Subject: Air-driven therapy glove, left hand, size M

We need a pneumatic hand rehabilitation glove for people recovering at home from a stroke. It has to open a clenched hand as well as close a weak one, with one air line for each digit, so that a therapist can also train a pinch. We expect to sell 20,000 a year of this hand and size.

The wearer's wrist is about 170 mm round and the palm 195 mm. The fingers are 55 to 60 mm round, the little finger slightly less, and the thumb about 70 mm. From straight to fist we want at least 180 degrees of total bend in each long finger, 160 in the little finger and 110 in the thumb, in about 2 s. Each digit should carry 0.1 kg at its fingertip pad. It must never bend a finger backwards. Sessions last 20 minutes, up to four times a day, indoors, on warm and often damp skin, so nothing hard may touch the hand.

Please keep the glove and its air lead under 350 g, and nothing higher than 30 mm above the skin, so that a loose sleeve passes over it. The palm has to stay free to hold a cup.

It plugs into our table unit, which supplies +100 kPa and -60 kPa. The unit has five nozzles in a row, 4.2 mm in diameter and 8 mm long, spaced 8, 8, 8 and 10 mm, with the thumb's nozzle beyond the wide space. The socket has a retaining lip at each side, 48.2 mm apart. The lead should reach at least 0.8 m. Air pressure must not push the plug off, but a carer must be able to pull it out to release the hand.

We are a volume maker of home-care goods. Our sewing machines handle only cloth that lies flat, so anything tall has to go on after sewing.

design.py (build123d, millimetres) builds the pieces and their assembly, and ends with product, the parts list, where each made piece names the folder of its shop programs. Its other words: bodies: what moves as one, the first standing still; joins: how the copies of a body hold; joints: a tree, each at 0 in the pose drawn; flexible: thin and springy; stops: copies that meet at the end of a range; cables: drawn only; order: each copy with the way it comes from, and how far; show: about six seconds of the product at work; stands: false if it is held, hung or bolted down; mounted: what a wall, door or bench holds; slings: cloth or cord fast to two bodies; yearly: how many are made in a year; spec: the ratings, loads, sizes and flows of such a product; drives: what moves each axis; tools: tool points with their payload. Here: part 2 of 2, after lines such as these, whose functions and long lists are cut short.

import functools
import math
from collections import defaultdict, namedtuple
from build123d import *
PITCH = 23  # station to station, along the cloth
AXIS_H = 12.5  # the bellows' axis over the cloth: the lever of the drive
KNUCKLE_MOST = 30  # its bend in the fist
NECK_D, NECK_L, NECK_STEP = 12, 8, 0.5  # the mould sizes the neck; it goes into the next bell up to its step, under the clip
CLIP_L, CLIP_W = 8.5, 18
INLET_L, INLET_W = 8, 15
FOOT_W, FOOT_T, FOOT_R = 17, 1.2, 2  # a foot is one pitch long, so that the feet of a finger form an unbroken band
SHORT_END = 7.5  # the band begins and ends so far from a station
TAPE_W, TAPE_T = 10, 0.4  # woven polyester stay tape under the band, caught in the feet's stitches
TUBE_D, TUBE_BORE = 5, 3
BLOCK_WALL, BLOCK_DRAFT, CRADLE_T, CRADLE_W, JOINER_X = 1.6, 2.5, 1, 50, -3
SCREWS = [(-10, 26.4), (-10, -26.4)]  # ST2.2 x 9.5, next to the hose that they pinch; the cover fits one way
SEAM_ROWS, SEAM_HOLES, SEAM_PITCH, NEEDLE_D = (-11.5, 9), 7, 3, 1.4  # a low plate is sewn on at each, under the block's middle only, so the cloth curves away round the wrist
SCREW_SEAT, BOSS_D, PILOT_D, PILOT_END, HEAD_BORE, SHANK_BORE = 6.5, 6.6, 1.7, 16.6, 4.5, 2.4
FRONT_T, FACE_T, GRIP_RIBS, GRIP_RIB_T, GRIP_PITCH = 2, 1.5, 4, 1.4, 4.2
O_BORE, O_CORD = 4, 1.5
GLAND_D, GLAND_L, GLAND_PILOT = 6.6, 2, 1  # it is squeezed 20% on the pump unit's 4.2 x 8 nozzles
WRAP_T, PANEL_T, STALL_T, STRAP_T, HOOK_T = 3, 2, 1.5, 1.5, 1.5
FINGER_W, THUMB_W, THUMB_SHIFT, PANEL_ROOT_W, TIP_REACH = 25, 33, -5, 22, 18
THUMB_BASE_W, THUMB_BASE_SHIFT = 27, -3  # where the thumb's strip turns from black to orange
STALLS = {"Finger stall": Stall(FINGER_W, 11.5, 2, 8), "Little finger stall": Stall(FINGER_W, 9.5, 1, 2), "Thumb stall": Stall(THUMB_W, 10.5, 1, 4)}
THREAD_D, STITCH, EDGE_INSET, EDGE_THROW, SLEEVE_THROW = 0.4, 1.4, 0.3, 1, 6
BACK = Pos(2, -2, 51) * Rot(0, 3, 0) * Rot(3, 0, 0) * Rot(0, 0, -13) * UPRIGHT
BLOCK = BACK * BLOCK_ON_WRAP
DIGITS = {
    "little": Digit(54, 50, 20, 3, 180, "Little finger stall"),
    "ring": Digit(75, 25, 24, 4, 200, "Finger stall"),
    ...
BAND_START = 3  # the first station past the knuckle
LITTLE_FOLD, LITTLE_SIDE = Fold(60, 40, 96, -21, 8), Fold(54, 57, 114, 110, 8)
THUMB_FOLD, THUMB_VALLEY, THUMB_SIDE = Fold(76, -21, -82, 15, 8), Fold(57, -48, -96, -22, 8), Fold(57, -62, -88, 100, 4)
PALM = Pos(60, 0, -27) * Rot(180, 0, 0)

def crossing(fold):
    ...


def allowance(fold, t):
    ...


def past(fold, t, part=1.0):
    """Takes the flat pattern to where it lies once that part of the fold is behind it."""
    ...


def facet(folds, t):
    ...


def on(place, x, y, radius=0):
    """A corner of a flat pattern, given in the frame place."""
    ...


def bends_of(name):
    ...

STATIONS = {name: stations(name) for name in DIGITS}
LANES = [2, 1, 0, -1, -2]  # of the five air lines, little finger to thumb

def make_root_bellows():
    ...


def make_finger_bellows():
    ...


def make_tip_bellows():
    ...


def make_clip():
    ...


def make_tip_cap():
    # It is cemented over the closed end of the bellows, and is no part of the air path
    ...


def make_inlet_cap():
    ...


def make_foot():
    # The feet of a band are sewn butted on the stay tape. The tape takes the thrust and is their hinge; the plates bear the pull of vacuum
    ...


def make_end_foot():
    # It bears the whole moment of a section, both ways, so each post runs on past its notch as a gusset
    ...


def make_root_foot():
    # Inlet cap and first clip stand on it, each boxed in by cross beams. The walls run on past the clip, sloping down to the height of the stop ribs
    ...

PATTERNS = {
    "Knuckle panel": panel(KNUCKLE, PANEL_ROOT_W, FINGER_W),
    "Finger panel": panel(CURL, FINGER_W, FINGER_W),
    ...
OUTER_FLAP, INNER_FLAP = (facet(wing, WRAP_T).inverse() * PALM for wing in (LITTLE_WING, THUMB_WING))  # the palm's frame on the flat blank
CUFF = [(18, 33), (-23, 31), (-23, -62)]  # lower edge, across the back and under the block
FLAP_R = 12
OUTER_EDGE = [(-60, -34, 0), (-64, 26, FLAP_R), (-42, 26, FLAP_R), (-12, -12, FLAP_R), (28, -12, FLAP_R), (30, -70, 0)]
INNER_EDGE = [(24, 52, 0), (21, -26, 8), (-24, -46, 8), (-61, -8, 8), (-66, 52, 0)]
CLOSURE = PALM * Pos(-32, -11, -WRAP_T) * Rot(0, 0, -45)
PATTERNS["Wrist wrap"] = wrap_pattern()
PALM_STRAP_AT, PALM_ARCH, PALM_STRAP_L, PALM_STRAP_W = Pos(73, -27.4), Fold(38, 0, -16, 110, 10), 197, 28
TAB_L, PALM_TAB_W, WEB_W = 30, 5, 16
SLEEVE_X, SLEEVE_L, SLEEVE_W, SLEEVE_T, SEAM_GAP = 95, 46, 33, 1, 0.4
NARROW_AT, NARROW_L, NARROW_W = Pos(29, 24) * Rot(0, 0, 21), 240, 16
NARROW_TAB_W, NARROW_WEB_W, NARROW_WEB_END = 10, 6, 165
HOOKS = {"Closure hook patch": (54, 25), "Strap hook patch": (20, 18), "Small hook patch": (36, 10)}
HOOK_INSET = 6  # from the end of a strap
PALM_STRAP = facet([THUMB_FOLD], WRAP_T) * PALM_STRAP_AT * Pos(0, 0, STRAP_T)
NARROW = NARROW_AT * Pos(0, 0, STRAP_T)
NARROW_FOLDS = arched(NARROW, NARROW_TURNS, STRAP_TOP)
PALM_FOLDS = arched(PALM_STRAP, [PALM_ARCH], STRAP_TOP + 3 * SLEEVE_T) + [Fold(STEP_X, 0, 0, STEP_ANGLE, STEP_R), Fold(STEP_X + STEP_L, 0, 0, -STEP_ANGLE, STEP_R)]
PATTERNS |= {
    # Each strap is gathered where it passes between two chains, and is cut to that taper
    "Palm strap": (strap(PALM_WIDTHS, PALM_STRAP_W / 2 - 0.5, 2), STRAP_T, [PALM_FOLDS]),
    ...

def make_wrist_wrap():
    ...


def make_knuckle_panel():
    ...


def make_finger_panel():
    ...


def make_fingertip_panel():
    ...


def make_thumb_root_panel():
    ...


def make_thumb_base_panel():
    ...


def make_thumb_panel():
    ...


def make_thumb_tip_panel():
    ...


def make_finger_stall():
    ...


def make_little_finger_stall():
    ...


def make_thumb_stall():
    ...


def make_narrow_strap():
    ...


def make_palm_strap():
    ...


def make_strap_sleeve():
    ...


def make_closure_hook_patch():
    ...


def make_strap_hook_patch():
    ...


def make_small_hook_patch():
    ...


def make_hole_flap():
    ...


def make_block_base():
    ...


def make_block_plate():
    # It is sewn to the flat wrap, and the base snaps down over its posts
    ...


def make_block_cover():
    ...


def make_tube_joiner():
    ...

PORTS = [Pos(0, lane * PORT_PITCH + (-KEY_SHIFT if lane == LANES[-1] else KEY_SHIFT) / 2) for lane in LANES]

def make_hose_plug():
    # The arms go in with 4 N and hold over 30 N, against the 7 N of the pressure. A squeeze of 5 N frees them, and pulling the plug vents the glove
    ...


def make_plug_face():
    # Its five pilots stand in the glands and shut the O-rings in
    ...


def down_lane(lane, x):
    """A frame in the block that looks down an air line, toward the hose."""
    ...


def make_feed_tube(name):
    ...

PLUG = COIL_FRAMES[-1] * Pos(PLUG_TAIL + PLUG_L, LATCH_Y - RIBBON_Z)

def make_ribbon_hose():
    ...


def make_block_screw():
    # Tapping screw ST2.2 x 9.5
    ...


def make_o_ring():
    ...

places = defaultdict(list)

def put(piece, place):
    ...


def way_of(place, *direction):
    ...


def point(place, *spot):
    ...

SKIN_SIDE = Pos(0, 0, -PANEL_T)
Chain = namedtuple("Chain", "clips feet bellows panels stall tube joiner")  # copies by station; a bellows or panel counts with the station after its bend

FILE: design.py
def lay_chain(name, lane):
    row, thumb = STATIONS[name], name == "thumb"
    last = len(row) - 1
    clips = [put(piece, at) for piece, at in zip(["Inlet cap", *["Clip"] * (last - 1), "Tip cap"], row)]
    feet = [put("End foot" if k in (BAND_START, last) else "Foot", row[k] * Rot(0, 0, 180 * (k == BAND_START))) for k in range(2, last + 1)]
    lengths = {k: put("Tip bellows" if k == last else "Finger bellows", row[k - 1] * Pos(CLIP_L / 2, 0, AXIS_H)) for k in range(3, last + 1)}
    strip = ["Thumb root panel", "Thumb base panel", "Thumb panel", "Thumb tip panel"] if thumb else ["Knuckle panel", *["Finger panel"] * (last - 3), "Fingertip panel"]
    return Chain(
        clips,
        [put("Root foot", row[0])] * 2 + feet,
        {2: put("Root bellows", row[0] * Pos(INLET_L / 2, 0, AXIS_H)), **lengths},
        {k + 1: put(piece, row[k]) for k, piece in enumerate(strip, 1)},
        put(DIGITS[name].stall, row[last] * SKIN_SIDE * Pos(0, THUMB_SHIFT * thumb)),
        put(f"{name.capitalize()} feed tube", Location()),
        put("Tube joiner", down_lane(lane, JOINER_X)),
    )


CHAINS = {name: lay_chain(name, lane) for name, lane in zip(DIGITS, LANES)}
BLOCK_SCREWS = [put("Block screw", BLOCK * Pos(x, y, SCREW_SEAT) * Rot(180, 0, 0)) for x, y in SCREWS]
BLOCK_PLATES = [put("Block plate", BLOCK * Pos(x, 0)) for x in SEAM_ROWS]
HOLE_FLAPS = [put("Hole flap", BLOCK * Pos(x, y, -WRAP_T) * Rot(0, 0, fold.heading)) for (x, y), fold in zip(SCREWS, (LITTLE_FOLD, THUMB_FOLD))]
O_RINGS = [put("O-ring", PLUG * port * Pos(-GLAND_PILOT - GLAND_L / 2, 0) * Rot(0, 90, 0)) for port in PORTS]
OVER_PALM = BACK * PALM_STRAP * facet(PALM_FOLDS[:2], STRAP_T)
SLEEVE = OVER_PALM * Pos(SLEEVE_X, 0, -3 * SLEEVE_T) * Rot(180, 0, 0)
NARROW_HOOK = BACK * NARROW * facet(NARROW_FOLDS, STRAP_T) * Pos(NARROW_L - HOOK_INSET - HOOKS["Small hook patch"][0] / 2, 0, -STRAP_T)
STRAP_HOOK = BACK * PALM_STRAP * facet(PALM_FOLDS, STRAP_T) * Pos(PALM_STRAP_L - HOOK_INSET - HOOKS["Strap hook patch"][0] / 2, 0, -STRAP_T)

if __name__ == "__main__":
    root_bellows, finger_bellows, tip_bellows = make_root_bellows(), make_finger_bellows(), make_tip_bellows()
    inlet_cap, clip, tip_cap, root_foot, band_foot, end_foot = make_inlet_cap(), make_clip(), make_tip_cap(), make_root_foot(), make_foot(), make_end_foot()
    knuckle_panel, finger_panel, fingertip_panel, finger_stall = make_knuckle_panel(), make_finger_panel(), make_fingertip_panel(), make_finger_stall()
    tube_joiner, block_screw, o_ring = make_tube_joiner(), make_block_screw(), make_o_ring()
    block_plate, hole_flap = make_block_plate(), make_hole_flap()
    assembly = Compound(children=[
        BACK * make_wrist_wrap(),  # Wrist wrap-1
        BACK * CLOSURE * make_closure_hook_patch(),  # Closure hook patch-1
        BACK * NARROW * make_narrow_strap(),  # Narrow strap-1
        BACK * PALM_STRAP * make_palm_strap(),  # Palm strap-1
        SLEEVE * make_strap_sleeve(),  # Strap sleeve-1
        STRAP_HOOK * make_strap_hook_patch(),  # Strap hook patch-1
        NARROW_HOOK * make_small_hook_patch(),  # Small hook patch-1
        *[at * inlet_cap for at in places["Inlet cap"]],  # Inlet cap
        *[at * clip for at in places["Clip"]],  # Clip
        *[at * tip_cap for at in places["Tip cap"]],  # Tip cap
        *[at * root_foot for at in places["Root foot"]],  # Root foot
        *[at * band_foot for at in places["Foot"]],  # Foot
        *[at * end_foot for at in places["End foot"]],  # End foot
        *[at * root_bellows for at in places["Root bellows"]],  # Root bellows
        *[at * finger_bellows for at in places["Finger bellows"]],  # Finger bellows
        *[at * tip_bellows for at in places["Tip bellows"]],  # Tip bellows
        *[at * knuckle_panel for at in places["Knuckle panel"]],  # Knuckle panel
        *[at * finger_panel for at in places["Finger panel"]],  # Finger panel
        *[at * fingertip_panel for at in places["Fingertip panel"]],  # Fingertip panel
        *[at * finger_stall for at in places["Finger stall"]],  # Finger stall
        *[at * tube_joiner for at in places["Tube joiner"]],  # Tube joiner
        *[at * block_screw for at in places["Block screw"]],  # Block screw
        *[at * o_ring for at in places["O-ring"]],  # O-ring
        *[at * block_plate for at in places["Block plate"]],  # Block plate
        *[at * hole_flap for at in places["Hole flap"]],  # Hole flap
        places["Thumb root panel"][0] * make_thumb_root_panel(),  # Thumb root panel-1
        places["Thumb base panel"][0] * make_thumb_base_panel(),  # Thumb base panel-1
        places["Thumb panel"][0] * make_thumb_panel(),  # Thumb panel-1
        places["Thumb tip panel"][0] * make_thumb_tip_panel(),  # Thumb tip panel-1
        places["Thumb stall"][0] * make_thumb_stall(),  # Thumb stall-1
        places["Little finger stall"][0] * make_little_finger_stall(),  # Little finger stall-1
        Location() * make_feed_tube("little"),  # Little feed tube-1
        Location() * make_feed_tube("ring"),  # Ring feed tube-1
        Location() * make_feed_tube("middle"),  # Middle feed tube-1
        Location() * make_feed_tube("index"),  # Index feed tube-1
        Location() * make_feed_tube("thumb"),  # Thumb feed tube-1
        BLOCK * make_block_base(),  # Block base-1
        BLOCK * make_block_cover(),  # Block cover-1
        Location() * make_ribbon_hose(),  # Ribbon hose-1
        PLUG * make_hose_plug(),  # Hose plug-1
        PLUG * make_plug_face(),  # Plug face-1
    ])


# ---- The product
def made(material, finish, *names):
    return {name: {"folder": name.lower().replace(" ", "_"), "material": material, "finish": finish} for name in names}


def step(copy, place, direction, travel):
    return {"put": [copy], "from": way_of(place, *direction), "travel": travel}


ORANGE, ORANGE_THREAD, BLACK_CLOTH, BLACK = "#f0741c fabric", "#d24a10 fabric", "#161616 fabric", "#1d1e1d plastic"
SOFT_PVC = {"material": "rubber", "finish": BLACK, "tube": TUBE_D}  # plasticised PVC, as soft as rubber
PRESSURE, VACUUM = 0.1, 0.06  # N/mm2 from the pump unit
PUSH, PULL = 2200, 2430  # N mm that a section gives about its hinge for each N/mm2 of pressure and of vacuum
FOLD_RATE = 1.9  # N mm a degree that its folds take back, from the curve that they are blown in
BARE_SHARE = 0.6  # of the push is left where the cloth stretches
STROKE_SECONDS, BACK_GIVES = 2, 0.2

# Past the knuckle the stay tape holds the pitch. The two sections behind it lie on bare cloth, where folds and cloth give 7 each at the most:
# the back of a hand lengthens by more than that in a fist, and a stall is three to five times as deep as both together.
bodies, joints, drives, stops, slings, joins, most, least = {"hand": ["Wrist wrap-1"]}, [], [], [], [], [], {}, {}
actuators, sewing, closing, fitting = [], [], [], []
for name, chain in CHAINS.items():
    row, digit, before = STATIONS[name], DIGITS[name], "hand"
    last = len(row) - 1
    for k, bend in enumerate(bends_of(name), 2):
        link, hinge = f"{name} link {k - 1}", f"{name} {k - 1}"
        least[hinge], most[hinge] = -bend, round((KNUCKLE_MOST if k == 2 else (digit.full_curl - KNUCKLE_MOST) / digit.sections) - bend, 1)
        bodies[link] = [chain.clips[k], chain.feet[k], chain.bellows[k], chain.panels[k]]
        joints.append({"name": hinge, "type": "hinge", "on": before, "moves": link, "at": point(row[k], -PITCH / 2, 0, 0), "axis": way_of(row[k], 0, 1, 0),
                       "range": [least[hinge], most[hinge]], "flexes": chain.bellows[k]})
        # Rated is what vacuum has left at straight, where a load has its longest lever; peak is what pressure gives in the curve that it hangs in
        drives.append({"joint": hinge, "by": [chain.clips[k - 1], chain.bellows[k]], "rated": round((VACUUM * PULL + FOLD_RATE * least[hinge]) / 1000, 3),
                       "peak": round(PRESSURE * PUSH * (1 if k > BAND_START else BARE_SHARE) / 1000, 3), "speed": round((most[hinge] - least[hinge]) / STROKE_SECONDS)})
        meet = chain.feet if k > BAND_START else chain.clips  # the feet's ribs, or the clips' arms where the cloth stretches
        stops.append({"joint": hinge, "at": least[hinge], "between": [meet[k], meet[k - 1]]})
        slings.append([chain.panels[k], before, link])
        joins += [[chain.panels[k], other, "sew"] for other in (chain.panels.get(k - 1, "Wrist wrap-1"), chain.feet[k - 1], chain.feet[k])]
        joins.append([chain.bellows[k], chain.bellows[k - 1], "weld"] if k > 2 else [chain.bellows[k], chain.clips[0], "glue"])
        before = link
    first = last - STALLS[digit.stall].bends  # the station at the stall's mouth
    bodies[f"{name} link {last - 1 if first == last - 1 else first - 1}"].append(chain.stall)
    slings.append([chain.stall, f"{name} link {first - 1}", f"{name} link {last - 1}"])
    joins += [[chain.stall, chain.panels[k], "sew"] for k in range(first, last + 1)]
    joins += [[clip, under, "snap"] for clip, under in zip(chain.clips, chain.feet)]
    joins += [[chain.bellows[last], chain.clips[last], "glue"], [chain.feet[0], "Wrist wrap-1", "sew"]]
    joins += [[chain.tube, chain.clips[0], "glue"], [chain.tube, chain.joiner, "press"], ["Ribbon hose-1", chain.joiner, "press"]]
    # The lengths are joined in a cradle that has the digit's curve, and the actuator is leak-tested before it goes on the glove
    lengths = [step(length, row[k - 1 if k > 2 else 0], (1, 0, 0), 2 * NECK_L) for k, length in chain.bellows.items()]
    actuators.append({"group": name, "steps": [{"put": [chain.clips[0]]}, *lengths, step(chain.clips[last], row[last], (1, 0, 0), 2 * NECK_L)]})
    sewing += [step(panel, row[k], (1, 0, 0), 6) for k, panel in chain.panels.items()]
    sewing += [step(chain.feet[k], row[k], (0, 0, 1), 4) for k in range(1, last + 1)]  # those of the band over the stay tape
    closing.append(step(chain.stall, row[last - 1], (0, 0, -1), 6))
    # The inlet cap is snapped on its foot, the soft tube is laid on the saddles, and tip cap and clips are snapped down
    fitting.append(step(f"@{name}", row[0] * Rot(0, sum(bends_of(name)) / 2, 0), (0, 0, 1), 40))
    fitting += [step(chain.clips[k], row[k], (0, 0, 1), 22) for k in range(1, last)]

joins += [[one, other, "sew"] for one, other in [("Strap hook patch-1", "Palm strap-1"), ("Strap sleeve-1", "Palm strap-1"), ("Small hook patch-1", "Narrow strap-1")]]
joins += [[one, "Wrist wrap-1", "sew"] for one in ("Palm strap-1", "Narrow strap-1", "Closure hook patch-1", *BLOCK_PLATES, *HOLE_FLAPS)]
joins += [["Block base-1", plate, "snap"] for plate in BLOCK_PLATES]
joins += [["Hose plug-1", "Ribbon hose-1", "glue"], ["Hose plug-1", "Plug face-1", "glue"]]

order = [
    *actuators,
    {"group": "hose", "steps": [
        {"put": ["Ribbon hose-1"]},
        {"put": [c.joiner for c in CHAINS.values()], "from": way_of(BLOCK, 1, 0, 0), "travel": 12},
        *[step(c.tube, BLOCK, (1, 0, 0), 10) for c in CHAINS.values()],
        step("Hose plug-1", PLUG, (1, 0, 0), 12),
        {"put": O_RINGS, "from": way_of(PLUG, 1, 0, 0), "travel": 6},
        step("Plug face-1", PLUG, (1, 0, 0), 16)]},
    {"group": "narrow strap", "steps": [
        {"put": ["Narrow strap-1"]},
        step("Small hook patch-1", NARROW_HOOK, (0, 0, -1), 10)]},
    {"group": "palm strap", "steps": [
        {"put": ["Palm strap-1"]},
        step("Strap sleeve-1", OVER_PALM, (1, 0, 0), 110),
        step("Strap hook patch-1", STRAP_HOOK, (0, 0, -1), 10)]},
    # All sewing is done first, with the wrap lying open and nothing on it but the low feet and the block's plates
    {"put": ["Wrist wrap-1"]},
    step("Closure hook patch-1", BACK * PALM, (1, 0, 0), 90),
    step("@narrow strap", BACK * NARROW, (1, 0, 0), 80),
    step("@palm strap", BACK * PALM_STRAP, (1, 0, 0), 110),
    {"put": BLOCK_PLATES, "from": way_of(BLOCK, 0, 0, 1), "travel": 8},
    *sewing,
    *closing,
    *fitting,
    step("Block base-1", BLOCK, (0, 0, 1), 12),
    step("@hose", BLOCK, (0, 0, 1), 10),  # each feed tube is bent back, wetted with cement and pushed into its cap
    step("Block cover-1", BLOCK, (0, 0, 1), 20),
    {"put": BLOCK_SCREWS, "from": way_of(BLOCK, 0, 0, -1), "travel": 20},  # through the holes in the wrap, as when a hose is changed
    {"put": HOLE_FLAPS, "from": way_of(BLOCK, 0, 0, -1), "travel": 6},  # sewn on by one edge with the patches, they are folded over the holes last
]


# ---- Seams that show
def laid(name, spot):
    """A point of a blank's outer face, as the blank lies in the glove."""
    t, wings = PATTERNS[name][1:3]
    place = Location()
    for wing in wings:
        for fold in wing:
            part = on(crossing(fold).inverse(), *spot)[0] / allowance(fold, t)
            if part <= 0:
                break
            place *= past(fold, t, min(part, 1))
    return place * Pos(*spot, THREAD_D / 4)


def stitches(line, inset, throw):
    """Needle points along a line, inset to its left, and every other one by the throw further."""
    count = 2 * math.ceil(line.length / STITCH / 2)
    spots = [line @ (k / count) + (line % (k / count)).cross(Vector(0, 0, -1)) * (inset + k % 2 * throw) for k in range(count + 1)]
    return [(spot.X, spot.Y) for spot in spots]


def thread(finish, points):
    return {"d": THREAD_D, "finish": finish, "through": [[body, point(place, 0, 0, 0)] for body, place in points]}


def edge_seams(name):
    """The overlock seams along both edges of a digit's strip and round its tip, and the one that closes its stall."""
    seams, first = [], len(STATIONS[name]) - STALLS[DIGITS[name].stall].bends
    for k, copy in CHAINS[name].panels.items():
        piece = copy.rpartition("-")[0]
        corners = PATTERNS[piece][0]
        (x0, y0, _), (x1, y1, radius), (_, y2, _), (_, y3, _) = corners
        lines = [Line((x0, y0), (x1 - radius, y1)), Line((x1 - radius, y2), (x0, y3))]
        if radius:
            lines = [Wire([*lines, ThreePointArc(lines[0] @ 1, (x1, (y1 + y2) / 2), lines[1] @ 0)])]
        links = ["hand" if k == 2 else f"{name} link {k - 2}", f"{name} link {k - 1}"]
        colour = BLACK_CLOTH if piece == "Thumb root panel" else ORANGE_THREAD
        spot = lambda x, y, down=0: (links[x > PITCH / 2], STATIONS[name][k - 1] * laid(piece, (x, y)) * Pos(0, 0, -down))
        seams += [thread(colour, [spot(x, y) for x, y in stitches(line, EDGE_INSET, EDGE_THROW)]) for line in lines]
        if k >= first:
            seams += [thread(colour, [spot(x, y, PANEL_T + (-1) ** n * EDGE_THROW / 2) for n, (x, y) in enumerate(stitches(line, 0, 0))]) for line in lines]
    return seams


def box_stitch(patch, place):
    """The seam that holds a hook patch under its strap."""
    length, width = HOOKS[patch]
    rim = RectangleRounded(length, width, 2).wire()
    return thread(ORANGE_THREAD, [("hand", place * Pos(x, y, STRAP_T + THREAD_D / 4)) for x, y in stitches(rim, 1, 0)])


def tab_stitch(place, first_w, last_w):
    """The box stitch that holds a strap on the wrap."""
    rim = Wire.make_polygon([(2, -first_w / 2), (TAB_L, -last_w / 2), (TAB_L, last_w / 2), (2, first_w / 2)])
    return thread(ORANGE_THREAD, [("hand", BACK * place * Pos(x, y, THREAD_D / 4)) for x, y in stitches(rim, 1, 0)])


def hem(corners):
    return thread(BLACK_CLOTH, [("hand", BACK * laid("Wrist wrap", spot)) for spot in stitches(corners.wire(), EDGE_INSET, 2 * EDGE_THROW)])


def cross_seam(body, station, width, shift=0):
    """The zigzag across a strip where orange meets black, on the skin side."""
    line = Line((0, shift - width / 2), (0, shift + width / 2))
    return thread(ORANGE_THREAD, [(body, station * SKIN_SIDE * Pos(x, y, -THREAD_D / 4 - (x < 0 and body == "hand") * (WRAP_T - PANEL_T))) for x, y in stitches(line, -2, 4)])


def block_seam(x):
    """A row of stitches through a plate of the block and the wrap."""
    holes = [(k - (SEAM_HOLES - 1) / 2) * SEAM_PITCH for k in range(SEAM_HOLES)]
    return thread(BLACK_CLOTH, [("hand", BLOCK * Pos(x, y, z)) for k, y in enumerate(holes) for z in (-WRAP_T - THREAD_D / 2, FOOT_T + THREAD_D / 2)[::(-1) ** k]])


def stay_tape(name):
    """The tape under a digit's band, from its first foot to its last. It stretches 0.1 a section under the full thrust of 18 N."""
    row = STATIONS[name]
    ends = lambda k: (-SHORT_END if k == BAND_START else 1 - PITCH / 2, SHORT_END if k == len(row) - 1 else PITCH / 2 - 1)
    through = [[f"{name} link {k - 1}", point(row[k], x, 0, -TAPE_T / 2)] for k in range(BAND_START, len(row)) for x in ends(k)]
    return {"name": f"{name} stay tape, woven polyester {TAPE_W} x {TAPE_T}", "d": TAPE_T, "finish": BLACK_CLOTH, "through": through}


sleeve_seam = stitches(Line((1, 0), (SLEEVE_L - 1, 0)), -SLEEVE_THROW / 2, SLEEVE_THROW)
threads = [
    *[seam for name in DIGITS for seam in edge_seams(name)],
    *[cross_seam("hand", STATIONS[name][1], PANEL_ROOT_W) for name in DIGITS if name != "thumb"],
    cross_seam("thumb link 1", STATIONS["thumb"][2], THUMB_BASE_W, THUMB_BASE_SHIFT),
    *[block_seam(x) for x in SEAM_ROWS],
    tab_stitch(PALM_STRAP, PALM_TAB_W, WEB_W),
    tab_stitch(NARROW, NARROW_TAB_W, NARROW_TAB_W),
    box_stitch("Small hook patch", NARROW_HOOK),
    box_stitch("Strap hook patch", STRAP_HOOK),
    thread(ORANGE_THREAD, [("hand", OVER_PALM * Pos(SLEEVE_X + x, y, SLEEVE_T + THREAD_D / 4)) for x, y in sleeve_seam]),
    hem(FilletPolyline(*[on(OUTER_FLAP, x, y) for x, y, _ in OUTER_EDGE[::-1]], radius=FLAP_R)),
    hem(Polyline(CUFF[-1], on(INNER_FLAP, *INNER_EDGE[-1])[:2], on(INNER_FLAP, *INNER_EDGE[-1][:1], OUTER_EDGE[1][1])[:2])),
]


def pose(curl, *names):
    """Digits at a part of their stroke: 0 is straight, 1 the fist. The first section lies on the back of the hand, which gives little."""
    share = lambda hinge: BACK_GIVES if hinge.endswith(" 1") else 1
    return {hinge: round(share(hinge) * (least[hinge] + curl * (most[hinge] - least[hinge])), 1) for hinge in most if hinge.split()[0] in (names or DIGITS)}


product = {
    "name": "Pneumatic hand rehabilitation glove",
    "yearly": 20000,
    "pieces": {
        **{name: piece | {"flexible": True} for name, piece in made("PVC", BLACK, "Root bellows", "Finger bellows", "Tip bellows").items()},
        **made("ABS", BLACK, "Inlet cap", "Clip", "Tip cap", "Block base", "Hose plug", "Plug face"),
        **made("PA6", BLACK, "Root foot", "Foot", "End foot", "Block plate"),
        **made("ABS", "#31332f plastic", "Block cover"),
        **made("acetal (POM)", "white plastic", "Tube joiner"),
        # The cloth is knit-faced and loop-faced neoprene, and the patches are nylon hook tape
        **made("fabric", BLACK_CLOTH, "Wrist wrap", "Thumb root panel", *HOOKS),
        **made("fabric", ORANGE, "Knuckle panel", "Finger panel", "Fingertip panel", "Thumb base panel", "Thumb panel", "Thumb tip panel",
               *STALLS, "Narrow strap", "Palm strap", "Strap sleeve", "Hole flap"),
        **{f"{name.capitalize()} feed tube": {"bought": "soft PVC air tube 5 x 3, 2 bar", **SOFT_PVC} for name in DIGITS},
        "Ribbon hose": {"bought": "five-way ribbon hose, soft PVC 5 x 3, 2 bar, 1 m", **SOFT_PVC},
        "Block screw": {"bought": "TAPPING 2.2x9.5"},
        "O-ring": {"bought": f"ORING {O_BORE}x{O_CORD}", "material": "rubber NBR"},
    },
    "bodies": bodies,
    "joins": joins,
    "joints": joints,
    "drives": drives,
    "stops": stops,
    "slings": slings,
    "cables": [*[stay_tape(name) for name in DIGITS], *threads],
    "tools": [{"on": chain.clips[-1], "at": point(STATIONS[name][-1], 0, 0, 0), "payload_kg": 0.1} for name, chain in CHAINS.items()],  # a share of a full cup
    "order": order,
    "show": [
        {"move": pose(0), "seconds": 1.5},  # vacuum opens the hand
        {"move": pose(1), "seconds": 2},  # pressure makes the fist
        {"move": pose(0.2, "little", "ring", "middle"), "seconds": 1.5},  # thumb and index keep their air: the pinch
        {"move": dict.fromkeys(most, 0), "seconds": 1.2},  # vented, it hangs half closed
    ],
    "stands": False,
    "mounted": ["Wrist wrap-1"],  # worn on the hand, not bolted down
    "spec": {
        "grams": 280,
        "loads": [{"in": "Finger bellows-1", "bar": 10 * PRESSURE}, {"in": "Tube joiner-1", "bar": 10 * PRESSURE}],
        # A line ends blind in its tip bellows, and the air leaves the way it came
        "flows": [{"of": "air", "bar": 10 * PRESSURE, "in": point(PLUG * port, FACE_T / 2, 0, 0),
                   "out": point(STATIONS[name][-1], 0, 0, AXIS_H), "bore": 1.2} for name, port in zip(DIGITS, PORTS)],
    },
}
